**Background**

Data centres that keep large archives need many hard disks in little rack space, connected to separate host servers. We want a 4U 60-bay JBOD enclosure: a top-loading rack drawer that houses, powers, cools and connects the disks. One technician services it from the front and rear aisles while it runs.

**Goals**

- Hold 60 SAS disks of 101.6 x 147 x 26.1 mm, 0.7 kg and 8.8 W each.
- Offer twelve Mini-SAS HD host ports over two independent data paths. Losing one path must leave every disk reachable.
- Keep running with one power supply or one main fan dead.
- Let disks, data electronics, fans and supplies be swapped live without tools. No release may need more than 30 N.
- Keep a latched disk in place when it is pulled with 100 N.
- Heat the cooling air by at most 20 K, with one main fan stopped and 35 °C at the intake.

**Constraints**

- 19 inch rack to EIA-310: 450 mm between posts, holes 465.1 mm apart, 482.6 mm over the front.
- Height 4U (177.8 mm). The rack's own lid, which stays behind when the drawer comes out, takes the top 1 mm.
- Depth at most 800 mm over everything, to leave room for cables.
- Mass at most 75 kg with disks, the limit of the rack's slides.
- One hand may pull with 250 N to start the full drawer, and may push sideways with 120 N on what it holds.
- Mains 200 to 240 V. Plastics to flammability class V0.
- 4,000 a year.
- Works cost at most 1,900 euros without disks, with tooling written off over two years.

## Design

## What sixty disks ask for

The disks weigh 60 x 0.7 = 42 kg, which leaves 33 kg for everything else. They draw 60 x 8.8 = 528 W. Two data expanders at 22 W and fans at 134 W bring that to 706 W, so I plan for 750 W, or 62 A at 12 V.

Air at 35 °C carries 750 W with a rise of 15 K at 750 / (1.15 x 1005 x 15) = 43 l/s. At the 20 K limit it takes 32 l/s. The channel walls part the air in two halves, so when a fan stops, its neighbour must move 16 l/s alone.

## Where everything goes

| Choice | Taken | Alternative | Why it loses |
|---|---|---|---|
| Disk access | upright, from above | from the front | a 438 x 172 face holds 4 x 6 = 24 disks, so 60 stand three deep |
| Grid | 12 across, 5 rows | 4 across, 15 rows | at 111 mm each, four need 444 mm; the tub is 436 inside |
| Data electronics | upright in a centre channel | flat behind the disks | a 125 mm board adds to 714.5 mm of depth and passes 800 |
| Air | first row bypassed | straight through all rows | five rows in series, and the second breathes the first one's heat |

Disks stand at 28.7 mm pitch, so 2.6 mm of air remains between them. Twelve take 344.4 mm. The rest of the width becomes a centre channel, 53 mm clear, and a duct of about 17 mm along each side.

In height, a disk stands from 11 to 158 mm above the drawer's bottom. The 14 mm above it, up to 172, hold its latch.

## Keeping the first row's heat from the others

The first row sits half a pitch further out. That opens a duct 13.35 mm wide on each side of the channel, which takes fresh air past the first row to the other four. Slanted baffles send the first row's exhaust into the side ducts. If the four rear rows take four fifths of the air, each inlet duct carries 17 l/s through 13.35 x 163 mm, at about 8 m/s.

Four 80 mm fans pull at the rear. Flaps shut behind a stopped fan, or it would let air back in. The data modules have their own 40 mm fan in the channel.

## A thin floor that must not sag

With 1 mm sheet the drawer stays light, but a floor spanning 436 mm under 75 kg sags by 70 mm on the plain bending formula. So the two channel walls, each 163 mm high, hold up its middle. They hang on a brace behind the grille and on the supply cage at the rear. Each carries about a quarter of 75 kg, 185 N, at under 5 MPa in the wall itself. The 18 mm high strip that joins it to the brace is weaker and needs a load test.

## Getting one disk out of sixty

With 2.6 mm between disks there is no room for side walls on a carrier. Two legs stand at the disk's narrow ends instead, with dowels sprung into its side holes. On top, one spring pushes two PBT sliders apart. Each has two pawls that reach 2 mm into a steel cap on the divider. Pinching draws them back 3 mm, and the same grip lifts the disk.

The spring has 0.8 mm wire, 7.2 mm mean diameter and 9 coils, so its rate is 1.2 N/mm. Pressed from 37 mm free to 22 mm it gives 18 N.

Pawls of neighbouring rows share one 5 mm cap and stop 1 mm apart. Folded 0.8 mm steel leaves room for that; plastic walls would have to be thicker.

## Data modules that go in one way

Each of the two modules, 25 mm wide, has an upright board with two card edges. At 0.5 N for each of 328 contacts it takes about 160 N to seat, too much for fingertips, so a lever at each end presses it down with cams under a bulkhead. Raised, the levers are the handles. A tab on the tray passes beside the sockets; turned round, the module stands on them 10 mm too high, where the cams can't engage.

## Pulling the full drawer

Two handles swing forward on upright pins and stop at 90 degrees. A sideways push of 120 N acts 53 mm from the pin and is stopped 13.8 mm from it, so the stop takes 460 N.

- Handle, beside its finger opening: about 165 MPa.
- Ear that carries the stop: 460 x 20.3 / 44.7 = 210 MPa.
- Pin, which takes the stop's 460 N and the push of 120 N at right angles, 475 N together: 475 x 5.75 / 6.28 = 435 MPa if one lug takes it all.

Hence S355 for handle and ear, and a hardened pin. The straight pull of 250 N asks less of the pin: 250 x 5.75 / 6.28 = 229 MPa. The open handle's grip bar stands 18 mm further out than the pin, so the pull turns the handle back by 19 degrees and bends the bar both ways: 237 x 105.5 / 4 / 76 + 81 x 105.5 / 4 / 14.1 = 234 MPa.

## Power

Two 1,600 W CRPS supplies stand one above the other in the channel's rear. Either carries 750 W at 47 % load. A power board takes 12 V down to one baseboard that holds all 60 disk sockets. Separate boards would add connectors and cables in the air's way. The disks need 5 V too: its converters aren't in the model yet, and their place and their heat, which adds to the 706 W, have to be settled.

## Pieces, and how 4,000 a year makes them

The cost aim rules out dies for the large sheets, so these are cut by laser and bent. Dies pay for small pieces used in number. Side ducts, handles, cross plates, module bulkheads and cage halves each serve both sides or ends as one piece.

| Pieces | Material | Process | What it asks |
|---|---|---|---|
| Tub, walls, ducts, trays, rails | galvanised steel, 1 mm; rails 1.5 | laser, brake | one bend radius for each gauge |
| Grille | DC01, 1 mm | turret punch, brake, powder coat | repeated slots |
| Divider caps, module bulkheads, latch plates | galvanised steel | dies | simple folds |
| Handles | S355, 2.5 mm | die, bent, coated | rounded corners |
| Ears | S355, 2 mm | laser, brake, zinc | holes drilled after bending |
| Handle pins | 23MnB4 | cold headed, hardened | one shank diameter |
| Dividers, carriers, fan shells | PC-ABS V0 | moulded | draft, even walls |
| Sliders, catches | PBT V0, lubricated | moulded | undercuts kept few |
| Module levers | PA6-GF30 V0 | moulded | side core for the pin |
| Boards | FR4 | laminated, routed, reflowed | clear rings round screws |

Disks, supplies, fans, connectors, expanders, standoffs, rivets and screws are bought.

## Order of assembly

1. Press 48 standoffs into the tub; screw in the baseboard with its sockets.
2. Fit dividers with their caps, side ducts, inlet ducts and channel walls, with the power board between the walls.
3. Add supply cage, power cover, fan bulkheads, baffles, cross plates and rear wall.
4. Fit brace, grille, rails, ears and handles.
5. Load disks in their carriers, then fit the module bulkheads, data modules, the nose cap over the channel's front, fans and supplies.

## Check against the brief

| Target | Verdict |
|---|---|
| 60 disks | met: 10 banks of 6 |
| Two paths, twelve ports | missed so far: ports and modules are placed, but the fast lanes are not routed, and a module's 328 contacts can't take them: 60 disk and 6 x 4 host lanes at 4 contacts each need 336, before grounds and power. Card edges and sockets need a finer pitch, and each module a second expander, as single chips fall short of its 84 lanes. Contact count, seating force and the chips' cooling have to be worked out; two more chips at 22 W use up the 44 W spare in the 750 W plan |
| One supply dead | met for the steady load: 750 of 1,600 W; changeover and the disks' start-up current to be tested |
| Rise of 20 K, one fan stopped | to be tested: 16 l/s from the fan left alone on its side; the pressure this takes has to be worked out first |
| Live swaps without tools | to be tested; every unit leaves in one straight pull |
| Release under 30 N | disk 18 N and data module 8 N from their springs, before friction; main fan, inner fan and supplies to be tested. The levers press a module in but don't lift it: the pull off its 328 contacts has to be worked out, and above 30 N the levers need a cam that jacks it up |
| Latched disk holds 100 N | to be tested: pawls shear at about 3 MPa, but the carrier's snaps are unproven |
| Rack width | met on nominal sizes: 449 of 450 mm between the posts, which leaves tub and rails 1 mm of tolerance together; ear holes 465.1 mm apart; and 482.6 mm over the front, at the ears. The latch plates on the handles stay within that at 482.4; reaching out 0.3 mm more each, they would make it 483 and miss by 0.4. Their press on the slide's release has to be tested |
| Height | met: 174.3 over the rivets; 1 mm below the lid |
| Depth | met: 714.5 of 800 mm |
| Mass | met: 21.3 + 42 = 63.3 of 75 kg |
| Hand loads | handle, ear and pin hold on paper, the highest 435 MPa in a pin of about 1,050 MPa strength; the ear's riveted joint to the 1 mm tub side is to be tested |
| Mains 200 to 240 V | supplies are bought for 230 V; both ends of the range to be tested |
| Plastics V0 | met for the pieces moulded for it, all of V0 grades; bought ones are to be checked. Acetal slides well dry but is not V0, so sliders and catches are of a lubricated V0 grade of PBT, whose friction has to be tested against the 30 N release |
| Cost | not costed; served by laser-cut sheet, shared pieces and few dies. Bought parts, work and tooling spread over 8,000 enclosures have to be summed against 1,900 euros |

Weak spots I accept:

- The rails leave only 0.5 mm to each post, so the rack must be square.
- The baseboard is 645.5 mm long, beyond the common 610 mm panel, which narrows the choice of makers.
- Each disk socket sits on a slotted bridge of board, meant to pass on less vibration. It gives about 0.1 mm under a 20 N plug, and its effect and life need testing.

## Too few contacts

The model that follows still has the 328-contact modules with one expander each. This holds up its release, and the cure may alter the module's levers too.

design.py (build123d, millimetres) builds the pieces and their assembly, and ends with product, the parts list, where each made piece names the folder of its shop programs. Its other words: bodies: what moves as one, the first standing still; joins: how the copies of a body hold; joints: a tree, each at 0 in the pose drawn; stops: copies that meet at the end of a range; springs: their two ends; cables: drawn only; order: each copy with the way it comes from, and how far; show: about six seconds of the product at work; limbs: a latch, tab or flap that bends as part of its piece; yearly: how many are made in a year; spec: the ratings, loads, sizes and flows of such a product; tools: tool points with their payload. Part 1 of 3:

FILE: design.py
"""4U top-loading disk enclosure with 60 bays: the drawer, without the lid and the outer members of its slides, which stay in the rack."""
import math

from build123d import *


# Chassis
T = 1  # galvanised sheet; every inside bend radius is one thickness
HALF, FRONT, BACK, TOP = 219, 2, 650, 172  # the tub's outside
RIVET_HOLE, SCREW_HOLE, CLINCH_HOLE = 3.3, 3.4, 4.2
PLAY, LATCH_PLAY = 0.3, 0.7  # between guides; behind a barb or pawl, so that it always clicks
BOARD_Z, BOARD_T, CARD_T = 5, 2, 1.6
DECK = BOARD_Z + BOARD_T
WALL_Z = DECK + 2 * T  # lower edge of the inner walls
CHANNEL = 26.5  # half the clear width of the centre channel

# Bays
PITCH, BAYS, ROW = 28.7, 6, 111
BANK = PITCH * BAYS
REAR_BANK_X = CHANNEL + T + BANK / 2
FRONT_BANK_X = REAR_BANK_X + PITCH / 2
FRONT_DIVIDERS = [15, 15 + ROW]
REAR_DIVIDERS = [148.5 + k * ROW for k in range(5)]
BAY_XS = [(k - (BAYS - 1) / 2) * PITCH for k in range(BAYS)]
GAP_XS = [(k - BAYS / 2) * PITCH for k in range(BAYS + 1)]
DIVIDERS = [(side, x, y) for side in (-1, 1) for x, ys in ((FRONT_BANK_X, FRONT_DIVIDERS), (REAR_BANK_X, REAR_DIVIDERS)) for y in ys]
ROWS = [(side, x, y) for side, x, y in DIVIDERS if y not in (FRONT_DIVIDERS[-1], REAR_DIVIDERS[-1])]
BAY_PLACES = [(side * x + dx, y + ROW / 2) for side, x, y in ROWS for dx in BAY_XS]
INLET_X, OUTER_X, DUCT_X = FRONT_BANK_X - BANK / 2, FRONT_BANK_X + BANK / 2, REAR_BANK_X + BANK / 2
WEB, CAP_T, CAP_W, CAP_Z = 1.6, 0.8, 5, 152
WEB_TABS, WEB_TAB, CAP_TAB_Z, CAP_TAB = (22, 106), 4, 158, 6
AIR_WINDOWS, AIR_WINDOW = ((25, 62), (66, 104), (108, 148)), 7
GUIDE_REACH, RIB, ROD = 4.4, 1.2, 2

# 3.5 inch drive to SFF-8301 with its base toward +x, its SAS plug to SFF-8323, the socket to SFF-8680
DRIVE_T, DRIVE_W, DRIVE_L, DRIVE_Z = 26.1, 101.6, 147, 11
DOWEL_X, DOWEL_ZS = DRIVE_T / 2 - 6.35, (DRIVE_Z + 28.5, DRIVE_Z + 28.5 + 101.6)
SAS_X, SAS_Y, SAS_W, SAS_L, SAS_H = DRIVE_T / 2 - 3.5, 26.9, 5.8, 41, 8.5

# Carrier
CARRIER_W, CARRIER_L, CARRIER_WALL = 28.2, ROW - CAP_W - 2 * PLAY, 1.3
HEAD_Z = DRIVE_Z + DRIVE_L + 0.2
FLOOR_Z, ROOF_Z = HEAD_Z + 1.5, TOP - 1.6
LEG_W, LEG_Z, BARB_Y = 18.4, 30, 45
WELL_Y, WELL_FROM, WELL_TO, WELL_W = 5.3, 19.3, 43.3, 18.5  # the wells lie about WELL_Y
PAWL_TOP, PAWL_Z, PAWL_X, PAWL_W, PAWL_TIP = ROOF_Z - 1.7, 164, 4.7, 3, ROW / 2 - 0.5
PINCH, SLIDER_FROM, SPRING_SEAT, SPRING_Z = 3, 9, 14, FLOOR_Z + 4.2

# Grille
GRILLE_Z, GRILLE_DEPTH = 3, 12
SLOT_PITCH, SLOT_W, SLOT_COLUMNS = PITCH / 4, 5.5, range(-28, 29)
SLOT_ROW, SLOT_ROWS, SLOT_WEB, SLOT_TOP, VENT_TOP = 17.25, 7, 2, 147.5, 15.5
STATUS_COLUMNS, STATUS_Z = range(-22, -18), 13
STATUS_XS = [(column + 0.5) * SLOT_PITCH for column in STATUS_COLUMNS[:3]]
LAMP_LEADS, LAMP_HOLE = [(-1.27, 7), (1.27, 7)], 0.9
LIP_L, LIP_W, LIP_H, LIP_Z = 26, 1.2, 0.6, 9
GRILLE_SCREWS = [(x, 153.5) for x in (-152, -66, 77, 163)]
GRILLE_RIVETS = [(0, 165), (0, 156)]
SIDE_RIVETS, BRACE_RIVET = [(7, 14), (7, 120)], (7, 160)
NOSE_RIVETS = [(-5, 22), (5, 22)]
NOSE_X, NOSE_Y, NOSE_BEND = 14, 13, 43
HANGER_Z, HANGER_H = 160, 18

# Handles and ears; the ears fit a 19 inch rack, 4U, to EIA-310
HANDLE_T, HANDLE_IN, HANDLE_OUT, HANDLE_H, HANDLE_Z = 2.5, 166.5, 234, 132.5, 86.25
WINDOW_X, WINDOW_W, WINDOW_H = 200.5, 41, 105.5
PIVOT_X, PIVOT_Y, PIN_D, PIN_HOLE = 226.5, 17, 4, 4.2
EAR_T, EAR_OUT, EAR_FROM, EAR_TO, EAR_Z, EAR_TOP = 2, 482.6 / 2, 12.5, 34, 86, 158
RACK_X, RACK_Z, RACK_HOLE, SCREW_WAY = 465.1 / 2, 2.5 * 44.45 - 1.5, 7, 10.5  # an M5 transport screw in the middle of the third U
EAR_BOTTOM = HANDLE_Z - HANDLE_H / 2 + HANDLE_T + 1.2
EAR_RIVETS = [(18.3, z) for z in (36, 100, 122, 145)]
LUG_R, SCREW_WAY_Y = 5, 10.2
HANDLE_BACK, HANDLE_STOP = PIVOT_Y + LUG_R, PIVOT_Y + HANDLE_OUT - PIVOT_X
LATCH_T, LATCH_Z, LATCH_H, LATCH_OUT, LATCH_RIVET_YS = 1.5, 48, 19.5, 7.2, (7, 16.5)
COIL_R, COIL_WIRE, COIL_TURNS, COIL_PITCH, COIL_LEGS, COIL_LEAN = 3, 1, 14, 1.1, (6, 7.5), 22
COIL_H = (COIL_TURNS + (90 - COIL_LEAN) / 360) * COIL_PITCH
RAIL_T, RAIL_H, RAIL_OUT, RAIL_Z, RAIL_FROM, RAIL_L = 1.5, 44, 5.5, 52, 50, 590
RAIL_RIVET_YS, RAIL_STOP_YS = (70, 200, 320, 400, 440, 480, 520, 590, 620), (110, 560)  # the rear rivets carry the drawn-out drawer

# Ducts and cross plates
DUCT_Y, DUCT_WALL_L, DUCT_TOP_L, DUCT_LIP = REAR_DIVIDERS[2], 4 * ROW + 9, 4 * ROW + 38, 12
DUCT_RIVETS = [(DUCT_Y + dy, z) for dy in (-180, 0, 180) for z in (WALL_Z + 7, TOP - 7)]
CROSS_FROM, CROSS_TO = FRONT_DIVIDERS[1] + 3, REAR_DIVIDERS[0] - 3
CROSS_Y, TIE_X, INLET_TIE_X = (CROSS_FROM + CROSS_TO) / 2, 209, 34
REAR_TIE_Y = 2 * DUCT_Y - CROSS_Y
BAFFLE_X, BAFFLE_L, BAFFLE_ANGLE, BAFFLE_TABS = (INLET_X + DUCT_X) / 2, 156, 4.3, ((-64, 6.5), (64, -6.5))
BAFFLE_PLACE = Pos(BAFFLE_X, CROSS_Y) * Rot(0, 0, BAFFLE_ANGLE)
BAFFLE_RIVETS = [tuple((BAFFLE_PLACE * Pos(*tab)).position)[:2] for tab in BAFFLE_TABS]
FOOT, FOOT_SCREW = 12, 7  # a foot's reach and its screw, from the wall's far face
CHANNEL_FEET, CHANNEL_SCREW_YS = ((48, 112), (304, 366), (515, 640)), (54, 106, 310, 360, 530, 625)
BAY_FOOT, BAY_FOOT_YS = 24, [y + 30 for y in REAR_DIVIDERS[:3]]  # feet under the innermost drives
SOCKET_SCREWS = [(-1.5, y) for y in (140, 208, 245)]  # back the baseboard where the modules are pressed in
EDGE_SCREW_YS, INLET_SCREW_Y = (50, 200, 370, 540), 24

# I/O modules: sizes along y count from the module's middle
MODULE_X, MODULE_Y, MODULE_W, MODULE_END, MODULE_Z = 13.5, 208, 25, 160.3, 20
BULKHEAD_Y = MODULE_END + PLAY
TRAY_TOP, TRAY_LIP_Z, TRAY_FLANGE = 161, 149, 142
HINGE_Y, HINGE_Z, HINGE_R, HINGE_D = 149, 164.3, 5, 3
LEVER_FROM, LEVER_TO, LEVER_T, CAM_TIP = 21, 157, 2, 162
LEDGE_Y, LEDGE_Z = 29, 164.3
CATCH_FROM, CATCH_TO, CATCH_W, CATCH_SEAT, CATCH_SCREW_X = 8, 19, 14, 12, 6.7
CATCH_SPRING_Z = TRAY_TOP + 3.8
LAMP_XS, LAMP_YS = (-4,), (112, 118, 124)
CARD_X, CARD_HALF, CARD_Z, CARD_TOP = 6 - MODULE_W / 2, 150, 23, 148
CARD_SCREWS = [(y, z) for y in (-130, 12, 130) for z in (34, 140)]
TONGUE_YS, TONGUE_L, EDGE_Z, EDGE_SOCKET_H = (-47, 47), 84, DECK + 3.5, 11
CHIP_Y, CHIP_Z, CHIP, CHIP_H = -60, 88, 40, 3
SINK_L, SINK_W, SINK_H, SINK_BASE, SINK_FINS, SINK_FIN = 80, 76, 13, 3, 19, 1
SINK_PINS = [(-30, -25), (30, 25)]
FIN_ZS, FIN_L, FIN_REACH = (50, 118), 40, 7
KEY_X, KEY_W = 3, 9

# Inner fan and power; the supply bays take CRPS units, 185 x 73.5 x 40
CRADLE_FROM, CRADLE_L, CRADLE_Z, CRADLE_TOP, INNER_FAN_Z = 370.9, 71.8, DECK + 15, 150, 88
GRIP_W, GRIP_T, GRIP_RIVET_Y, GRIP_BARB_Z = 51, 1.5, 18, 165
CRADLE_SIDE, JAW_Y, JAW_W, JAW_TRAVEL = 38, 56, 12, 2.5
COVER_FROM, COVER_TO, EAR_TAB = 443, 505, 4
PSU_L, PSU_H, PSU_W, PSU_Y, PSU_CARD_X, PSU_CARD = 185, 73.5, 40, 503, -11.5, 7.5
CAGE_FROM, CAGE_TO, CAGE_TOP, CAGE_BAY, CAGE_X = COVER_TO, 684, 168, PSU_H + 0.4, CHANNEL - 6
CAGE_Z = CAGE_TOP - CAGE_BAY - 1.5 * T
PSU_ZS = [CAGE_Z + side * (CAGE_BAY + T) / 2 for side in (-1, 1)]
CAGE_SCREWS = [(y, CAGE_Z + dz) for y in (520, 625) for dz in (-55, 55)]
PSU_KEY_X, PSU_KEY_Y, PSU_KEY_W, PSU_KEY_L = 8, PSU_Y - 2, 24, 15  # flanges that stop the card edge of a supply upside down
SHELF_YS, SHELF_TAB, PSU_LATCH_ROOT, PSU_LATCH_Y = (535, 595, 665), 15, 146, 174
POWER_X, POWER_FROM, POWER_TO, POWER_TONGUE = 10 - CHANNEL - T, 448, 502, 46
POWER_Y, POWER_EDGE_Z = (POWER_FROM + POWER_TO) / 2, EDGE_Z + 0.6  # screwed fast, so its edge stays off the socket's floor
POWER_SCREWS = [(y, z) for y in (455, 468) for z in (45, 150)]

# Rear: 80 mm fans with holes 71.5 apart, Mini-SAS HD ports to SFF-8644, RJ45
FAN_XS, FAN_Z, FAN_Y = (-168, -75, 75, 168), 72, 634
FAN, FAN_DEPTH, FAN_HOLES, FAN_BORE = 80, 38, 71.5, 77
SHELL, SHELL_WALL, SHOULDER, SHOULDER_T, SHELL_L = 86, 2.2, 39, 3, 78
FLAP_X, FLAP_R, FLAP_OPEN, FLAP_PIN = 2, 37, 82, 1.8
LATCH_ARM_W, LATCH_ARM_T, LATCH_ARM_Z, LATCH_BARB_Y = 14, 2.4, SHELL / 2 + 2, BACK - T - LATCH_PLAY - FAN_Y
LATCH_RISE, LATCH_BARB = 1.2, 1.5  # the arm climbs toward its barb
PLUG_W, PLUG_H, PLUG_NOSE, PLUG_Z, LUG_T = 9, 5, 11, DECK + 5.5, 1.2
PORT_XS, PORT_W, PORT_H, PORT_L = (-136, -107, -50, 50, 107, 136), 23.5, 14, 38
JACK_XS, JACK_W, JACK_H, JACK_L = (-191, 191), 16, 13.5, 21
REAR_RIVETS = [(BACK - 8, z) for z in (20, 130, 160)]
EARTH_X, EARTH_Z, EARTH_D = 195, 145, 4  # the stud for the rack's bonding lead
LEAD_Z, LEAD_D = 24, 7
PLENUM_X = (CHANNEL + T + HALF - T) / 2

FOOT_SCREWS = [(side * x, y) for side in (-1, 1) for x, ys in (
    (CHANNEL + T - FOOT_SCREW, CHANNEL_SCREW_YS), (CHANNEL + FOOT_SCREW, BAY_FOOT_YS), (INLET_X - FOOT_SCREW, [INLET_SCREW_Y])) for y in ys]
BULKHEAD_SCREWS = [(0, MODULE_Y + side * (BULKHEAD_Y + FOOT_SCREW)) for side in (-1, 1)] + [(0, COVER_FROM + T - FOOT_SCREW)]
PLENUM_SCREWS = [(side * x, FAN_Y - T + FOOT_SCREW) for side in (-1, 1) for x in (32.5, 207)]
BANK_SCREWS = [(side * x - PITCH / 2 + 3, y + ROW / 2 - 12) for side, x, y in ROWS] + [(side * 207, y) for side in (-1, 1) for y in EDGE_SCREW_YS] + SOCKET_SCREWS
STANDOFFS = FOOT_SCREWS + BULKHEAD_SCREWS + PLENUM_SCREWS + BANK_SCREWS

CUT = Mode.SUBTRACT
LOW = (Align.CENTER, Align.CENTER, Align.MIN)


def at_x(x):
    return Plane.YZ.offset(x)


def at_y(y):
    return Plane.XZ.offset(-y)


def at_z(z):
    return Plane.XY.offset(z)


def about(size, middle=0):
    return middle - size / 2, middle + size / 2


def block(xs, ys, zs, mode=Mode.ADD):
    """A box between two x, two y and two z."""
    with Locations(tuple(sum(pair) / 2 for pair in (xs, ys, zs))):
        Box(*(abs(b - a) for a, b in (xs, ys, zs)), mode=mode)


def drill(plane, points, d, depth=8):
    """Round holes, as deep on either side of the plane."""
    with Locations(plane), Locations(*points):
        Cylinder(d / 2, depth, mode=CUT)


def windows(plane, points, w, h, depth=8):
    """Rectangular holes, as deep on either side of the plane."""
    with Locations(plane), Locations(*points):
        Box(w, h, depth, mode=CUT)


def prism(plane, points, length, radius=0):
    """A polygon, extruded as far on either side of the plane."""
    with BuildPart() as solid:
        with BuildSketch(plane) as outline:
            Polygon(*points, align=None)
            if radius:
                fillet(outline.vertices(), radius)
        extrude(amount=length / 2, both=True)
    return solid.part


def drafted(plane, points, w, h, length, draft=1):
    """Rectangular ribs that grow thinner away from the plane."""
    way = math.copysign(1, length)
    with BuildPart() as ribs:
        with BuildSketch(), Locations(*[(u, way * v) for u, v in points]):
            Rectangle(w, h)
        extrude(amount=abs(length), taper=draft)
    return Plane(plane.origin, plane.x_dir, way * plane.z_dir) * ribs.part


def folded(plane, path, length, t=T):
    """Sheet folded along the path of its middle, as wide on either side of the plane."""
    with BuildPart() as strip:
        with BuildSketch(plane):
            with BuildLine():
                FilletPolyline(path, radius=1.5 * t)
            trace(line_width=t)
        extrude(amount=length / 2, both=True)
    return strip.part


def divider_slots(x, ys):
    """The slots of a wall that take the tabs of dividers and their caps."""
    windows(at_x(x), [(y, z) for y in ys for z in WEB_TABS], 2 * WEB + PLAY, WEB_TAB + PLAY)
    windows(at_x(x), [(y, CAP_TAB_Z) for y in ys], CAP_W + PLAY, CAP_TAB + PLAY)


# ---------------------------------------------------------------- chassis
def make_tub():
    x = HALF - T / 2
    rivets = SIDE_RIVETS + [BRACE_RIVET] + EAR_RIVETS + DUCT_RIVETS + REAR_RIVETS + [(y, RAIL_Z) for y in RAIL_RIVET_YS]
    with BuildPart() as tub:
        add(folded(at_y((FRONT + BACK) / 2), [(-x, TOP), (-x, T / 2), (x, T / 2), (x, TOP)], BACK - FRONT))
        block(about(3 * HALF), (0, CROSS_FROM + 1.5), (TOP - 3, TOP), CUT)
        for side in (-1, 1):  # lips beside the first row
            add(folded(at_y((FRONT + CROSS_FROM) / 2), [(side * x, TOP - 6), (side * x, TOP - T / 2), (side * OUTER_X, TOP - T / 2)], CROSS_FROM - FRONT))
            drill(at_x(side * x), rivets, RIVET_HOLE)
            divider_slots(side * x, FRONT_DIVIDERS)
        drill(at_z(0), STANDOFFS, CLINCH_HOLE)
    return tub.part


def grille_slots():
    """Middle and length of each upright slot; every second column is half a slot lower."""
    slots = []
    for column in SLOT_COLUMNS:
        spans = [SLOT_ROW] * SLOT_ROWS
        spans.insert(SLOT_ROWS if column % 2 else 0, SLOT_ROW / 2)
        if column in STATUS_COLUMNS:
            spans[-1] -= SLOT_ROW / 2
        slots += [(column * SLOT_PITCH, SLOT_TOP - sum(spans[:k]) - (span - SLOT_WEB) / 2, span - SLOT_WEB) for k, span in enumerate(spans) if span]
    return slots


def make_grille():
    x, y, low, high = HALF + T / 2, T / 2, GRILLE_Z + T / 2, TOP + T / 2
    vents = [column * SLOT_PITCH for column in SLOT_COLUMNS if column not in STATUS_COLUMNS]
    with BuildPart() as grille:
        add(folded(at_x(0), [(GRILLE_DEPTH, high), (y, high), (y, low), (GRILLE_DEPTH - 2, low)], 2 * (HALF - 1.5), T))
        add(folded(at_z((GRILLE_Z + TOP + T) / 2), [(-x, GRILLE_DEPTH), (-x, y), (x, y), (x, GRILLE_DEPTH)], TOP + T - GRILLE_Z - 6))
        for side in (-1, 1):
            drill(at_x(side * x), SIDE_RIVETS + [BRACE_RIVET], RIVET_HOLE)
            block(about(8, side * HALF), (-1, 4), about(5, 89), CUT)  # notch in the corner
        drill(at_y(0), GRILLE_RIVETS, RIVET_HOLE)
        drill(at_y(0), GRILLE_SCREWS, 2.9)
        drill(at_y(0), [(x, STATUS_Z) for x in STATUS_XS], 3.6)
        for grow, mode in ((0, Mode.ADD), (T, CUT)):  # pressed lip under the lights
            with BuildSketch(at_y(grow)), Locations((STATUS_XS[1], LIP_Z)):
                SlotOverall(LIP_L + 2 * LIP_H, LIP_W + 2 * LIP_H)
            extrude(amount=LIP_H, taper=45, mode=mode)
        slots = grille_slots()
        with BuildSketch(at_y(5)):
            for length in {slot[2] for slot in slots}:
                with Locations(*[slot[:2] for slot in slots if slot[2] == length]):
                    SlotOverall(length, SLOT_W, rotation=90)
            with Locations(*[(x, VENT_TOP / 2 - 1) for x in vents]):  # these run round the lower bend
                SlotOverall(VENT_TOP + 2, SLOT_W, rotation=90)
        extrude(amount=6, mode=CUT)
    return grille.part


def make_front_brace():
    x, y, low = HALF - 1.5 * T, 1.5 * T, SLOT_TOP + 1
    with BuildPart() as brace:
        add(folded(at_z((low + TOP - 2) / 2), [(-x, GRILLE_DEPTH), (-x, y), (x, y), (x, GRILLE_DEPTH)], TOP - 2 - low))
        add(folded(at_x(0), [(y, TOP - 6), (y, TOP - T / 2), (28, TOP - T / 2)], 2 * NOSE_X - 4))  # tab under the nose cap
        drill(at_z(TOP), NOSE_RIVETS, RIVET_HOLE)
        for side in (-1, 1):
            drill(at_x(side * x), [BRACE_RIVET], RIVET_HOLE)
        drill(at_y(y), GRILLE_RIVETS, RIVET_HOLE)
        drill(at_y(y), GRILLE_SCREWS, CLINCH_HOLE)
    return brace.part


def make_nose_cap():
    half = [(NOSE_X - 1, GRILLE_DEPTH + PLAY), (NOSE_X - 1, 20), (INLET_X, 34), (CHANNEL, MODULE_Y - BULKHEAD_Y - T)]
    with BuildPart() as cap:
        add(prism(at_z(TOP + T / 2), half + [(-x, y) for x, y in reversed(half)], T, 1))
        drill(at_z(TOP), NOSE_RIVETS, RIVET_HOLE)
        windows(at_z(TOP), [(0, 35)], 7, 6)
    return cap.part

def channel_wall(lap):
    """A beam that holds up the floor. It hangs on the front brace, with lap sheets between them, and at the rear on the supply cage."""
    x, foot, front = CHANNEL + T / 2, DECK + T / 2, (2.5 + lap) * T
    slant = [(NOSE_X + (y - NOSE_Y) * (x - NOSE_X) / (NOSE_BEND - NOSE_Y), y) for y in (front, NOSE_Y + 5)]
    with BuildPart() as wall:
        add(folded(at_z((WALL_Z + TOP) / 2), [(NOSE_X, NOSE_Y), (x, NOSE_BEND), (x, BACK - 2 * T)], TOP - WALL_Z))
        add(folded(at_z(HANGER_Z), [(-5, front), *slant], HANGER_H))
        drill(at_y(front), GRILLE_RIVETS, RIVET_HOLE, 2 * T)
        for start, end in CHANNEL_FEET:
            add(folded(at_y((start + end) / 2), [(x, WALL_Z + 3), (x, foot), (CHANNEL + T - FOOT, foot)], end - start))
        for y in BAY_FOOT_YS:
            add(folded(at_y(y), [(x, WALL_Z + 3), (x, foot), (CHANNEL + FOOT, foot)], BAY_FOOT))
        drill(at_z(DECK), FOOT_SCREWS, SCREW_HOLE, 4)
        windows(at_x(x), [(REAR_TIE_Y, TOP)], 14 + 2 * T, 6)
        add(folded(at_y(REAR_TIE_Y), [(x, TOP - 6), (x, TOP - T / 2), (INLET_TIE_X + 6, TOP - T / 2)], 14))  # tab under the fan bulkhead
        drill(at_z(TOP), [(INLET_TIE_X, REAR_TIE_Y)], RIVET_HOLE)
        divider_slots(x, REAR_DIVIDERS)
        drill(at_x(x), CAGE_SCREWS, SCREW_HOLE)
        for y in (MODULE_Y - BULKHEAD_Y - T / 2, MODULE_Y + BULKHEAD_Y + T / 2):  # notches for the bulkheads' ears
            windows(at_x(x), [(y, TOP)], T + PLAY, 2 * EAR_TAB + PLAY)
        windows(at_x(x), [(COVER_TO - 8, TOP)], 8 + PLAY, 2 * T)
    return wall.part


def make_right_channel_wall():
    return channel_wall(0)


def make_left_channel_wall():
    with BuildPart() as wall:
        add(mirror(channel_wall(1), Plane.YZ, mode=Mode.PRIVATE))
        drill(at_x(-CHANNEL), POWER_SCREWS, CLINCH_HOLE)
    return wall.part

def make_side_duct():
    """About the middle of the rear rows, so that one piece suits both sides."""
    x, lip, foot = DUCT_X + T / 2, HALF - 1.5 * T, WALL_Z + T / 2
    with BuildPart() as duct:
        add(folded(at_y(0), [(lip, WALL_Z + DUCT_LIP), (lip, foot), (x, foot), (x, TOP - T / 2), (TIE_X, TOP - T / 2)], DUCT_WALL_L))
        add(folded(at_y(0), [(DUCT_X + 2 * T, TOP - T / 2), (lip, TOP - T / 2), (lip, TOP - DUCT_LIP)], DUCT_TOP_L))
        divider_slots(x, [y - DUCT_Y for y in REAR_DIVIDERS])
        drill(at_x(lip), [(y - DUCT_Y, z) for y, z in DUCT_RIVETS], RIVET_HOLE)
        drill(at_z(TOP), [(TIE_X, side * (DUCT_Y - CROSS_Y)) for side in (-1, 1)], RIVET_HOLE)
    return duct.part


def make_right_inlet_duct():
    x, foot, start, end = INLET_X - T / 2, DECK + T / 2, FRONT_DIVIDERS[0] - 5, FRONT_DIVIDERS[1] + 5
    with BuildPart() as duct:
        add(folded(at_y((start + end) / 2), [(CHANNEL + T, foot), (x, foot), (x, TOP - 2 * T)], end - start))
        add(folded(at_y((34 + end) / 2), [(x, TOP - 6), (x, TOP - T / 2), (CHANNEL + T + PLAY, TOP - T / 2)], end - 34))
        block((CHANNEL + T + PLAY, INLET_X - 2 * T), (end, CROSS_TO), (TOP - T, TOP))
        divider_slots(x, FRONT_DIVIDERS)
        drill(at_z(TOP), [(INLET_TIE_X, CROSS_Y)], RIVET_HOLE)
        drill(at_z(DECK), [(INLET_X - FOOT_SCREW, INLET_SCREW_Y)], SCREW_HOLE)
    return duct.part


def make_left_inlet_duct():
    return mirror(make_right_inlet_duct(), Plane.YZ)


def make_cross_plate():
    with BuildPart() as plate:
        with BuildSketch(), Locations(((CHANNEL + T + TIE_X + 6) / 2, CROSS_Y)):
            RectangleRounded(TIE_X + 6 - CHANNEL - T, CROSS_TO - CROSS_FROM, 1)
        extrude(amount=T / 2, both=True)
        drill(at_z(0), BAFFLE_RIVETS + [(TIE_X, CROSS_Y), (INLET_TIE_X, CROSS_Y)], RIVET_HOLE)
    return plate.part


def make_right_baffle():
    """Stands aslant between the first row's exhaust and the cool air for the rest"""
    with BuildPart() as baffle:
        block(about(BAFFLE_L), about(T), (DECK + 1, TOP - 2 * T))
        for x, y in BAFFLE_TABS:
            add(folded(at_x(x), [(0, TOP - 6), (0, TOP - T / 2), (math.copysign(11.5, y), TOP - T / 2)], 14))
        drill(at_z(TOP), BAFFLE_TABS, RIVET_HOLE)
    return baffle.part


def make_left_baffle():
    return mirror(make_right_baffle(), Plane.YZ)


def make_module_bulkhead():
    """The face toward the modules is y = 0; the cams of their levers bear under the top bar"""
    with BuildPart() as bulkhead:
        add(folded(at_x(0), [(T / 2, WALL_Z + 3), (T / 2, DECK + T / 2), (FOOT, DECK + T / 2)], 24))
        block(about(2 * CHANNEL - PLAY), (0, T), (WALL_Z, TOP))
        block(about(2 * (CHANNEL + T)), (0, T), (TOP - EAR_TAB, TOP))
        windows(at_y(0), [(0, HINGE_Z - 6)], 50, 12.2)
        windows(at_y(0), [(x, z) for x in (-16.5, 16.5) for z in (38, 82, 126)], 14, 40)
        windows(at_y(0), [(0, 84)], 14, 20)
        for z in FIN_ZS:  # lanced fins between the modules
            block((0, FIN_REACH), (0, T), about(FIN_L, z), CUT)
            block(about(T), (T / 2 - FIN_REACH, T / 2), about(FIN_L, z))
        drill(at_z(DECK), [(0, FOOT_SCREW)], SCREW_HOLE, 4)
    return bulkhead.part


def make_power_cover():
    y, top = COVER_FROM + T / 2, TOP - T / 2
    with BuildPart() as cover:
        add(folded(at_x(0), [(y, WALL_Z + 3), (y, DECK + T / 2), (COVER_FROM + T - FOOT, DECK + T / 2)], 24))
        add(folded(at_x(0), [(y, WALL_Z), (y, top), (COVER_TO, top)], 2 * CHANNEL - PLAY))
        block(about(2 * (CHANNEL + T)), about(8, COVER_TO - 8), (TOP - T, TOP))
        block(about(PSU_KEY_W + 2 * T, PSU_KEY_X), (PSU_KEY_Y - 2 * T, COVER_TO), (TOP - T, TOP), CUT)
        add(folded(at_x(PSU_KEY_X), [(PSU_KEY_Y - 3, top), (PSU_KEY_Y, top), (PSU_KEY_Y, top - PSU_KEY_L)], PSU_KEY_W))  # keys the upper supply
        windows(at_y(y), [(0, z) for z in (42, 88, 134)], 42, 40)
        windows(at_y(y), [(0, GRIP_BARB_Z + 2 * LATCH_PLAY - 4)], 10, 8)  # for the fan's barb, which stands on a floating plug and two bends
        drill(at_z(DECK), BULKHEAD_SCREWS[2:], SCREW_HOLE, 4)
    return cover.part


def make_supply_cage():
    """Half of the cage, about its middle height; the other half is the same piece turned over."""
    x, top = CAGE_X + T / 2, CAGE_TOP - CAGE_Z
    with BuildPart() as cage:
        add(folded(at_y((CAGE_FROM + CAGE_TO) / 2), [(x, -top), (x, top - T / 2), (-CAGE_X, top - T / 2)], CAGE_TO - CAGE_FROM))
        drill(at_x(x), [(y, z - CAGE_Z) for y, z in CAGE_SCREWS], CLINCH_HOLE)
        windows(at_x(x), [(PSU_Y + PSU_LATCH_Y + LATCH_PLAY - 3, z - CAGE_Z) for z in PSU_ZS], 6, 12)  # latch seats
        windows(at_x(x), [(y, 0) for y in SHELF_YS], SHELF_TAB + PLAY, T + 0.2)
    return cage.part


def make_supply_shelf():
    """Parts the two supply bays; its tabs lie in the slots of the cage, and its flange keys the lower supply"""
    with BuildPart() as shelf:
        block(about(2 * CAGE_X), (CAGE_FROM, CAGE_TO), about(T))
        add(folded(at_x(PSU_KEY_X), [(CAGE_FROM, 0), (PSU_KEY_Y, 0), (PSU_KEY_Y, -PSU_KEY_L)], PSU_KEY_W))
        for y in SHELF_YS:
            block(about(2 * (CAGE_X + T)), about(SHELF_TAB, y), about(T))
    return shelf.part


def make_right_fan_bulkhead():
    y, top, foot = FAN_Y - T / 2, TOP + T / 2, DECK + T / 2
    fans, width = [x for x in FAN_XS if x > 0], HALF - CHANNEL - 2 * T - PLAY
    with BuildPart() as bulkhead:
        add(folded(at_x(PLENUM_X), [(REAR_DIVIDERS[-1] + 3, top), (y, top), (y, DECK + PORT_H + 2)], width))
        for x, screw in PLENUM_SCREWS[2:]:
            add(folded(at_x(x), [(y, DECK + PORT_H + 2), (y, foot), (FAN_Y - T + FOOT, foot)], 9.7))
        drill(at_z(DECK), PLENUM_SCREWS[2:], SCREW_HOLE, 4)
        drill(at_z(TOP), [(x, REAR_TIE_Y) for x in (TIE_X, INLET_TIE_X)], RIVET_HOLE)
        drill(at_y(y), [(x, FAN_Z) for x in fans], FAN_BORE - 1)
        windows(at_y(y), [(x, FAN_Z + side * (SHELL - SHELL_WALL) / 2) for x in fans for side in (-1, 1)], 10 + PLAY, SHELL_WALL + PLAY)
    return bulkhead.part


def make_left_fan_bulkhead():
    return mirror(make_right_fan_bulkhead(), Plane.YZ)


def make_rear_wall():
    x, y, low = HALF - 1.5 * T, BACK - T / 2, 2 * T
    with BuildPart() as wall:
        add(folded(at_z((low + TOP - T) / 2), [(-x, BACK - 14), (-x, y), (x, y), (x, BACK - 14)], TOP - T - low))
        add(folded(at_x(0), [(y, TOP - 6), (y, TOP + T / 2), (FAN_Y + PLAY, TOP + T / 2)], 2 * HALF - 8))
        for side in (-1, 1):
            drill(at_x(side * x), REAR_RIVETS, RIVET_HOLE)
        drill(at_y(y), [(EARTH_X, EARTH_Z)], EARTH_D)
        windows(at_y(y), [(0, CAGE_Z)], 2 * (CAGE_X + T) + PLAY, 2 * (CAGE_TOP - CAGE_Z) + PLAY)
        windows(at_y(y), [(x, FAN_Z) for x in FAN_XS], SHELL + 2 * PLAY, SHELL + 2 * PLAY)
        for x in FAN_XS:  # ways for the latch and the plug
            block(about(LATCH_ARM_W + 2, x), about(4, y), (FAN_Z, FAN_Z + LATCH_ARM_Z + LATCH_ARM_T + LATCH_RISE + PLAY), CUT)
            block(about(18, x), about(4, y), (DECK, FAN_Z), CUT)
        windows(at_y(y), [(x, DECK + PORT_H / 2) for x in PORT_XS], PORT_W + 2 * PLAY, PORT_H + 2 * PLAY)
        windows(at_y(y), [(x, DECK + JACK_H / 2) for x in JACK_XS], JACK_W + 2 * PLAY, JACK_H + 2 * PLAY)
    return wall.part


def make_inner_rail():
    """The slide's inner member; the catches of the rack's members drop into one window when it is shut and the other when it is right out"""
    with BuildPart() as rail:
        add(folded(at_y(RAIL_FROM + RAIL_L / 2), [(RAIL_OUT, -RAIL_H / 2), (RAIL_T / 2, -RAIL_H / 2), (RAIL_T / 2, RAIL_H / 2), (RAIL_OUT, RAIL_H / 2)], RAIL_L, RAIL_T))
        drill(at_x(0), [(y, 0) for y in RAIL_RIVET_YS], RIVET_HOLE)
        windows(at_x(0), [(y, 0) for y in RAIL_STOP_YS], 20, 12)
    return rail.part


# ---------------------------------------------------------------- handles
def make_right_ear():
    """Carries the handle's pin; the lip of its rack flange stops the open handle."""
    x, top, lug = HALF + EAR_T / 2, EAR_TOP - EAR_T / 2, EAR_BOTTOM + EAR_T / 2
    back, lug_r, flange, lip = EAR_TO - 2.5 * EAR_T, PIVOT_Y - EAR_FROM, EAR_TO - EAR_T / 2, EAR_OUT - EAR_T / 2
    with BuildPart() as ear:
        add(folded(at_y((EAR_FROM + back) / 2), [(x, lug + 1.5 * EAR_T), (x, top), (EAR_OUT, top)], back - EAR_FROM, EAR_T))
        add(folded(at_z((EAR_Z + EAR_TOP - 5) / 2), [(x, back - 4), (x, flange), (lip, flange), (lip, HANDLE_STOP)], EAR_TOP - 5 - EAR_Z, EAR_T))
        add(folded(at_y(PIVOT_Y), [(x, lug + 6), (x, lug), (PIVOT_X, lug)], 2 * lug_r, EAR_T))
        block((x + 2 * EAR_T, EAR_OUT), (back, EAR_TO + 4), about(EAR_T, top))
        with Locations((PIVOT_X, PIVOT_Y, lug)):
            Cylinder(lug_r, EAR_T, arc_size=180, rotation=(0, 0, -90), align=(Align.CENTER, Align.MIN, Align.CENTER))
        drill(at_z(HANDLE_Z), [(PIVOT_X, PIVOT_Y)], PIN_HOLE, 2 * HANDLE_H)
        drill(at_x(x), EAR_RIVETS, RIVET_HOLE)
        drill(at_y(flange), [(RACK_X, RACK_Z)], RACK_HOLE, 2 * EAR_T)
    return ear.part


def make_left_ear():
    return mirror(make_right_ear(), Plane.YZ)


def make_handle():
    """About its middle height; the left one is the same piece turned over."""
    x, y = HANDLE_OUT - HANDLE_T / 2, -HANDLE_T / 2
    with BuildPart() as handle:
        add(folded(at_z(0), [(HANDLE_IN, y), (x, y), (x, 7)], HANDLE_H, HANDLE_T))
        fillet(handle.edges().filter_by(Axis.Y).group_by(Axis.X)[0], 10)
        block(about(HANDLE_T, x), (7, HANDLE_BACK), about(HANDLE_H - 4 * HANDLE_T - 3))
        for side in (-1, 1):  # lugs for the pin
            z = side * (HANDLE_H - HANDLE_T) / 2
            add(folded(at_y(PIVOT_Y), [(x, z - side * 10), (x, z), (PIVOT_X, z)], 2 * LUG_R, HANDLE_T))
            with Locations((PIVOT_X, PIVOT_Y, z)):
                Cylinder(LUG_R, HANDLE_T, arc_size=180, rotation=(0, 0, 90), align=(Align.CENTER, Align.MIN, Align.CENTER))
            drill(at_x(x), [(y, side * (HANDLE_Z - LATCH_Z)) for y in LATCH_RIVET_YS], RIVET_HOLE)
            drill(at_x(x), [(SCREW_WAY_Y, side * (RACK_Z - HANDLE_Z))], SCREW_WAY)  # open, it lets the transport screw by
        with BuildSketch(at_y(0)), Locations((WINDOW_X, 0)):
            RectangleRounded(WINDOW_W, WINDOW_H, 11)
        extrude(amount=HANDLE_T, mode=CUT)
        drill(at_z(0), [(PIVOT_X, PIVOT_Y)], PIN_HOLE, 2 * HANDLE_H)
        drill(at_x(x), [(PIVOT_Y - COIL_R + (HANDLE_T - COIL_WIRE) / 2, COIL_H / 2)], HANDLE_T)  # takes the spring's leg
    return handle.part


def make_latch_plate():
    """As the handle opens, its two fingers swing back and press the release of the slide in the rack."""
    x, z, start = LATCH_T / 2, (LATCH_H - LATCH_T) / 2, HANDLE_T
    with BuildPart() as plate:
        add(folded(at_y((start + HANDLE_BACK) / 2), [(LATCH_OUT, -z), (x, -z), (x, z), (LATCH_OUT, z)], HANDLE_BACK - start, LATCH_T))
        fillet(plate.edges().filter_by(Axis.Z).group_by(Axis.X)[-1], 4)
        drill(at_x(0), [(y, 0) for y in LATCH_RIVET_YS], RIVET_HOLE)
    return plate.part


CLIP_D, CLIP_GROOVE, PIN_GROOVE_Z = 3.2, 0.65, HANDLE_Z - HANDLE_H / 2 - 0.7 - EAR_TOP


def make_handle_pin():
    with BuildPart() as pin:
        Cylinder(3.5, 1.2, align=LOW)
        with Locations((0, 0, PIN_GROOVE_Z - 2)):
            Cylinder(PIN_D / 2, 2 - PIN_GROOVE_Z, align=LOW)
        with BuildSketch(at_z(PIN_GROOVE_Z)):  # for a DIN 6799 clip
            Circle(PIN_D)
            Circle(CLIP_D / 2, mode=CUT)
        extrude(amount=CLIP_GROOVE, mode=CUT)
    return pin.part


def coil_legs():
    """Root and tip of the spring's two legs: the first bears on the ear, the second sticks in the handle."""
    lean = Rot(0, 0, COIL_LEAN)
    first = [(lean * Pos(-COIL_R, y, -COIL_H / 2)).position for y in (0, COIL_LEGS[0])]
    return first, [Vector(x, -COIL_R, COIL_H / 2) for x in (0, COIL_LEGS[1])]


def make_handle_spring():
    with BuildPart() as spring:
        Cylinder(COIL_R + COIL_WIRE / 2 + 0.02, COIL_H + COIL_WIRE + 0.04)
        Cylinder(COIL_R - COIL_WIRE / 2 - 0.02, 2 * COIL_H, mode=CUT)
        for root, tip in coil_legs():
            with Locations(Plane(root, z_dir=tip - root)):
                Cylinder(COIL_WIRE / 2, (tip - root).length, align=LOW)
    return spring.part


# ---------------------------------------------------------------- bays
def pawl_windows(top):
    windows(at_y(0), [(x + side * PAWL_X, (PAWL_Z - 0.5 + top) / 2) for x in BAY_XS for side in (-1, 1)], PAWL_W + 1, top - PAWL_Z + 0.5)


def make_divider():
    """A wall with guides on both faces; +x is the outer end, whose tabs are longer."""
    ends, top = (-BANK / 2 - T, BANK / 2 + HALF - OUTER_X), CAP_Z - 0.2
    guide, ledge = LEG_W / 2 + PLAY + RIB / 2, LEG_Z - 1.5
    with BuildPart() as divider:
        block(about(BANK - PLAY), (-WEB, 0), (DECK, TOP - 1.7))
        for low, high in AIR_WINDOWS:
            windows(at_y(0), [(x, (low + high) / 2) for x in GAP_XS], AIR_WINDOW, high - low)
        for x in (BAY_XS[0], BAY_XS[-1]):  # keys in the steel cap
            block(about(ROD, x), (-WEB, 0), (CAP_Z, TOP - CAP_T - 0.1))
        pawl_windows(TOP)
        windows(at_y(0), [(x, DECK) for x in BAY_XS], 8, 4)  # room for each bay's lamp
        windows(at_y(0), [(x, DECK) for x in about(BANK)], 6, 2 * EDGE_SOCKET_H + 1)
        for z in WEB_TABS:
            for start, end in ((ends[0], 3 - BANK / 2), (BANK / 2 - 3, ends[1])):
                block((start, end), about(2 * WEB), about(WEB_TAB, z))
        with Locations(*[(x + side * dx, 0, (ledge + top) / 2) for x in BAY_XS for dx in (ROD / 2 + 0.8, 6) for side in (-1, 1)]):
            Box(RIB, CAP_W, top - ledge)  # lands for the carriers' legs
        for reach in (-GUIDE_REACH, GUIDE_REACH):
            add(drafted(at_y(0), [(x + side * guide, (ledge + top) / 2) for x in BAY_XS for side in (-1, 1)], RIB, top - ledge, reach))
            add(drafted(at_y(0), [(x + side * 6, ledge + 0.75) for x in BAY_XS for side in (-1, 1)], 8, 1.5, reach))  # the legs stand here
    return divider.part

def make_divider_cap():
    y = (CAP_W - CAP_T) / 2
    with BuildPart() as cap:
        add(folded(at_x(0), [(-y, CAP_Z), (-y, TOP - CAP_T / 2), (y, TOP - CAP_T / 2), (y, CAP_Z)], BANK - PLAY, CAP_T))
        for side in (-1, 1):
            block((-BANK / 2 - T, BANK / 2 + HALF - OUTER_X), about(CAP_T, side * y), about(CAP_TAB, CAP_TAB_Z))
            windows(at_y(side * CAP_W / 2), [(x, TOP) for x in BAY_XS], ROD + 0.4, 4.8, CAP_W - 0.9)  # each bay's light; a bridge stays
        pawl_windows(PAWL_TOP + LATCH_PLAY)
        drill(at_y(0), [(x, 164.5) for x in GAP_XS[1:-1]], 6)
        drill(at_y(0), [(x, 156) for x in GAP_XS[1:-1]], 2.5)
    return cap.part


def make_light_pipe():
    """Six rods on a bar, from the lamps on the baseboard to the divider's top"""
    with BuildPart() as pipe:
        block((BAY_XS[0], BAY_XS[-1]), (0, WEB), (CAP_Z - 0.2, CAP_Z + 3))
        for x in BAY_XS:
            block(about(ROD, x), (0, ROD + 0.2), (DECK + 1.5, CAP_Z - 0.2))
            block(about(ROD, x), (0, WEB), (CAP_Z, TOP - CAP_T - 0.1))
    return pipe.part


def make_carrier_frame():
    """Two legs whose dowels spring into the drive's side holes"""
    inner, outer, half = DRIVE_W / 2 + 0.1, CARRIER_L / 2, CARRIER_W / 2 - CARRIER_WALL - 0.1
    with BuildPart() as frame:
        for way in (-1, 1):  # drafted both ways from the plane of the dowels
            leg, head = way * LEG_W / 2 - DOWEL_X, way * half - DOWEL_X
            add(drafted(at_x(DOWEL_X), [(side * (inner + outer) / 2, (LEG_Z + PAWL_Z - 0.2) / 2) for side in (-1, 1)], outer - inner, PAWL_Z - 0.2 - LEG_Z, leg, 0.5))
            add(drafted(at_x(DOWEL_X), [(0, HEAD_Z + 0.75)], DRIVE_W + 1, 1.5, head, 0.5))
            add(drafted(at_x(DOWEL_X), [(side * BARB_Y, HEAD_Z + 2.4) for side in (-1, 1)], 2.4, 4.8, head, 0.5))
            for side in (-1, 1):
                add(prism(at_y(side * BARB_Y), [(way * half, HEAD_Z + 2.4), (way * (half + 0.8), HEAD_Z + 2.4), (way * (half + 0.8), HEAD_Z + 2.9), (way * half, HEAD_Z + 4.6)], 2))
            add(prism(at_y(0), [(way * (LEG_W / 2 - 2), LEG_Z - 0.1), (way * (LEG_W / 2 + 0.1), LEG_Z - 0.1), (way * (LEG_W / 2 + 0.1), LEG_Z + 6)], ROW), mode=CUT)  # lead-in
        for side in (-1, 1):
            with Locations(*[Plane((DOWEL_X, side * (inner + 0.5), z), z_dir=(0, -side, 0)) for z in DOWEL_ZS]):
                Cone(1.4, 1.1, 2.5, align=LOW)
    return frame.part

def well(start, end, width):
    """A finger well's egg-shaped outline, wide end first."""
    with BuildSketch() as egg:
        big, small = width / 2, width / 4
        lean = math.asin((big - small) / (end - start - big - small))
        near, far = [(r * math.cos(lean), y + r * math.sin(lean)) for r, y in ((big, start + big), (small, end - small))]
        with BuildLine():
            ThreePointArc(near, (0, start), (-near[0], near[1]))
            Line((-near[0], near[1]), (-far[0], far[1]))
            ThreePointArc((-far[0], far[1]), (0, end), far)
            Line(far, near)
        make_face()
    return egg.sketch


def cap_hollow():
    """The inside of the carrier's cap, the notch in each end for the leg and the pawls, and slits that let the sides spring over the barbs."""
    with BuildPart() as hollow:
        add(drafted(at_z(HEAD_Z), [(0, 0)], CARRIER_W - 2 * CARRIER_WALL, CARRIER_L - 2 * CARRIER_WALL, ROOF_Z - HEAD_Z, 0.5))
        add(drafted(at_z(HEAD_Z), [(0, 0)], LEG_W + 1.2, CARRIER_L + 4, PAWL_TOP + 0.2 - HEAD_Z, 3))
        add(drafted(at_z(HEAD_Z), [(0, side * (BARB_Y + 4.4)) for side in (-1, 1)], CARRIER_W + 4, 2.4, PAWL_TOP + 0.2 - HEAD_Z, 3))
    return hollow.part


def make_carrier_cap():
    with BuildPart() as cap:
        add(drafted(at_z(HEAD_Z), [(0, 0)], CARRIER_W, CARRIER_L, TOP - HEAD_Z, 0.5))
        fillet(cap.edges().group_by(Axis.Z)[-1], 0.7)
        add(cap_hollow(), mode=CUT)
        add(drafted(at_z(ROOF_Z), [(side * 5, WELL_Y) for side in (-1, 1)], 1.1, 2 * (SLIDER_FROM - PINCH), -8, 0.5))  # spring guides and pinch stops
        with BuildSketch(at_z(TOP)), Locations((0, WELL_Y)), PolarLocations(0, 2):
            add(well(WELL_FROM, WELL_TO, WELL_W))
        extrude(amount=ROOF_Z - TOP, mode=CUT)
        with BuildSketch(at_z(TOP)):
            with Locations((0, WELL_Y)):  # label recess
                Rectangle(16, 2 * WELL_FROM)
            with Locations(*[(0, WELL_Y + side * (WELL_FROM + WELL_W / 2)) for side in (-1, 1)]):
                Circle(WELL_W / 2 + 3.5, mode=CUT)
            with Locations((0, -CARRIER_L / 2 - 2)):  # hollow that marks the bay's light
                Circle(8)
        extrude(amount=-0.3, mode=CUT)
        windows(at_x(0), [(side * BARB_Y, HEAD_Z + 3.6) for side in (-1, 1)], 2.8, 2.6, 2 * CARRIER_W)
    return cap.part


def slider(offset):
    """A finger cup with two pawls toward +y, about the middle between the wells."""
    end, tip, low = CARRIER_L / 2 - CARRIER_WALL - 0.1 - offset, PAWL_TIP - offset, FLOOR_Z + 0.1
    cup, wall, deep = WELL_FROM + PINCH + 1.5, 1.2, low - PAWL_TOP
    with BuildPart() as part:
        block(about(24.6), (SLIDER_FROM, end), (PAWL_TOP, ROOF_Z - 0.2))
        add(drafted(at_z(PAWL_TOP), [(side * 11.7, (SLIDER_FROM + 37) / 2) for side in (-1, 1)], wall, 37 - SLIDER_FROM, deep, 0.7))  # runners
        add(drafted(at_z(PAWL_TOP), [(side * 4.9, (SLIDER_FROM + SPRING_SEAT + 1) / 2) for side in (-1, 1)], wall, SPRING_SEAT + 1 - SLIDER_FROM, deep, 0.7))
        add(drafted(at_z(PAWL_TOP), [(0, SPRING_SEAT + wall / 2)], 11, wall, deep, 0.7))  # the spring's seat
        add(drafted(at_z(PAWL_TOP), [(side * PAWL_X, (tip + 40) / 2) for side in (-1, 1)], PAWL_W, tip - 40, PAWL_Z - PAWL_TOP))
        add(prism(at_x(0), [(tip, PAWL_TOP - 0.8), (tip - 2.7, PAWL_Z), (tip, PAWL_Z)], 20), mode=CUT)  # ramps
        for grow, floor, rim, mode in ((wall, low, PAWL_TOP, Mode.ADD), (0, low + wall, ROOF_Z - 0.2, CUT)):
            with BuildSketch(at_z(floor)):
                add(well(cup + 1 - grow, cup + 9.5 + grow, 7 + 2 * grow))
            with BuildSketch(at_z(rim)):
                add(well(cup - grow, WELL_TO + grow + grow / 4, WELL_W - 2 + 2 * grow))
            loft(ruled=True, mode=mode)
        with BuildSketch(at_z(ROOF_Z - 0.2)):  # the lip that the finger pulls
            with Locations((0, cup - wall + 9)):
                Circle(9)
            add(well(cup, WELL_TO, WELL_W - 2), mode=CUT)
            Rectangle(WELL_W, 2 * (cup + 4), mode=Mode.INTERSECT)
        extrude(amount=1.4)
    return part.part


def make_front_slider():
    return slider(-WELL_Y)


def make_rear_slider():
    return slider(WELL_Y)


def coil(outer, wire, length):
    with BuildPart() as spring:
        Cylinder(outer / 2, length, align=LOW)
        Cylinder(outer / 2 - wire, length, align=LOW, mode=CUT)
    return spring.part


CARRIER_SPRING, CATCH_SPRING = (8, 0.8, 2 * SPRING_SEAT), (7, 0.6, 2 * CATCH_SEAT)  # outside, wire, fitted length


def make_carrier_spring():
    return coil(*CARRIER_SPRING)


def make_drive():
    with BuildPart() as drive:
        block(about(DRIVE_T), about(DRIVE_W), (DRIVE_Z, DRIVE_Z + DRIVE_L))
        block((SAS_X - SAS_W / 2 - 0.3, DRIVE_T), about(SAS_L + 0.6, SAS_Y), (0, DECK + SAS_H + 0.5), CUT)
        block(about(1.2, SAS_X), about(33.4, SAS_Y), (DRIVE_Z + 0.4, DECK + SAS_H + 0.5))
        for side in (-1, 1):
            drill(at_y(side * DRIVE_W / 2), [(DOWEL_X, z) for z in DOWEL_ZS], 2.85, 7)  # 6-32 UNC, at the thread's crests
    return drive.part


def socket(w, length, h, slot_w, slot_l, depth, funnel):
    """A bought connector that stands on z = 0, with a slot and a lead-in on top."""
    with BuildPart() as body:
        Box(w, length, h, align=LOW)
        block(about(slot_w), about(slot_l), (h - depth, h), CUT)
        add(drafted(at_z(h), [(0, 0)], slot_w + 2 * funnel, slot_l + 2 * funnel, -funnel, 45), mode=CUT)
    return body.part


def make_drive_socket():
    with BuildPart() as body:
        add(socket(SAS_W, SAS_L, SAS_H, 1.5, 33.8, 5, 1))
        chamfer(body.faces().sort_by(Axis.Z)[-1].outer_wire().edges(), 1)
    return body.part


def make_baseboard():
    """A slot on either side leaves each socket on a springy bridge"""
    with BuildPart() as board:
        with BuildSketch() as outline:
            Polygon((-OUTER_X + 1, 11), (STATUS_XS[0] - 6, 11), (STATUS_XS[0] - 6, 2.5), (STATUS_XS[2] + 6, 2.5), (STATUS_XS[2] + 6, 11),
                    (OUTER_X - 1, 11), (OUTER_X - 1, BACK - 2), (1 - OUTER_X, BACK - 2), align=None)
            fillet(outline.vertices(), 1.5)
            with Locations(*STANDOFFS):
                Circle(SCREW_HOLE / 2, mode=CUT)
            with Locations(*[(x + dx, y) for x in STATUS_XS for dx, y in LAMP_LEADS]):
                Circle(LAMP_HOLE / 2, mode=CUT)
            with Locations(*[(x + SAS_X + side * 6.7, y + SAS_Y - 1.5) for x, y in BAY_PLACES for side in (-1, 1)]):
                SlotOverall(52, 1.6, rotation=90, mode=CUT)
        extrude(amount=BOARD_T)
    return board.part


# ---------------------------------------------------------------- I/O modules
def make_module_tray():
    x, top, foot, key = (MODULE_W - T) / 2, TRAY_TOP - T / 2, MODULE_Z + T / 2, CARD_Z - PLAY - T / 2
    with BuildPart() as tray:
        add(folded(at_y(0), [(-x, TRAY_LIP_Z), (-x, top), (x, top), (x, TRAY_LIP_Z)], 2 * TRAY_FLANGE))
        block(about(T, -x), about(2 * MODULE_END), (MODULE_Z + 2 * T, TRAY_LIP_Z))
        for end in (-1, 1):
            add(folded(at_y(end * (MODULE_END - 20)), [(-x, MODULE_Z + 5), (-x, foot), (MODULE_W / 2, foot)], 40))
            for side in (-1, 1):  # ears for the levers' pins
                block(about(T, side * x), (end * TRAY_FLANGE, end * (HINGE_Y + HINGE_R)), (TRAY_LIP_Z, TRAY_TOP - 3))
                block(about(T, side * x), about(2 * HINGE_R, end * HINGE_Y), (TRAY_LIP_Z, HINGE_Z))
                with Locations(at_x(side * x)), Locations((end * HINGE_Y, HINGE_Z)):
                    Cylinder(HINGE_R, T)
            drill(at_x(0), [(end * HINGE_Y, HINGE_Z)], HINGE_D + 0.4, 2 * MODULE_W)  # clears the ridges of the grooved pin
        windows(at_x(-x), [(0, CARD_Z)], KEY_W + 2 * T, 3 * T)
        add(folded(at_y(0), [(-x, CARD_Z + 3), (-x, key), (KEY_X, key), (KEY_X, DECK + T)], KEY_W))  # a key: turned round, the module stands on its sockets
        drill(at_x(-x), CARD_SCREWS, CLINCH_HOLE)
        drill(at_z(top), [(side * CATCH_SCREW_X, 0) for side in (-1, 1)] + [(x, -y) for x in LAMP_XS for y in LAMP_YS], 2.4)
    return tray.part


def card(ends, top, edge, tongues, length, holes):
    """An upright board, drawn flat: its x lies along the enclosure and its y is the height."""
    with BuildPart() as board:
        with BuildSketch() as outline:
            with Locations((sum(ends) / 2, (CARD_Z + top) / 2)):
                Rectangle(ends[1] - ends[0], top - CARD_Z)
            with Locations(*[(middle, (edge + CARD_Z) / 2) for middle in tongues]):
                Rectangle(length, CARD_Z - edge)
            fillet(outline.vertices(), 1)
            for points, d in holes:
                with Locations(*points):
                    Circle(d / 2, mode=CUT)
        extrude(amount=CARD_T)
    return board.part


def make_module_board():
    return card((-CARD_HALF, CARD_HALF), CARD_TOP, EDGE_Z, TONGUE_YS, TONGUE_L, [(CARD_SCREWS, SCREW_HOLE), ([(CHIP_Y + y, CHIP_Z + z) for y, z in SINK_PINS], 3.2)])


def make_lamp_pipe():
    """Pressed into the tray, over a lamp on the board's edge; its ribs are drawn as crushed"""
    with BuildPart() as pipe:
        Cylinder(1.6, 1, align=LOW)
        with Locations((0, 0, CARD_TOP + PLAY - TRAY_TOP)):
            Cylinder(1.2, TRAY_TOP - CARD_TOP - PLAY, align=LOW)
    return pipe.part


def make_expander():
    with BuildPart() as chip:
        Box(CHIP, CHIP, CHIP_H / 2, align=LOW)
        Box(CHIP - 6, CHIP - 6, CHIP_H, align=LOW)
    return chip.part
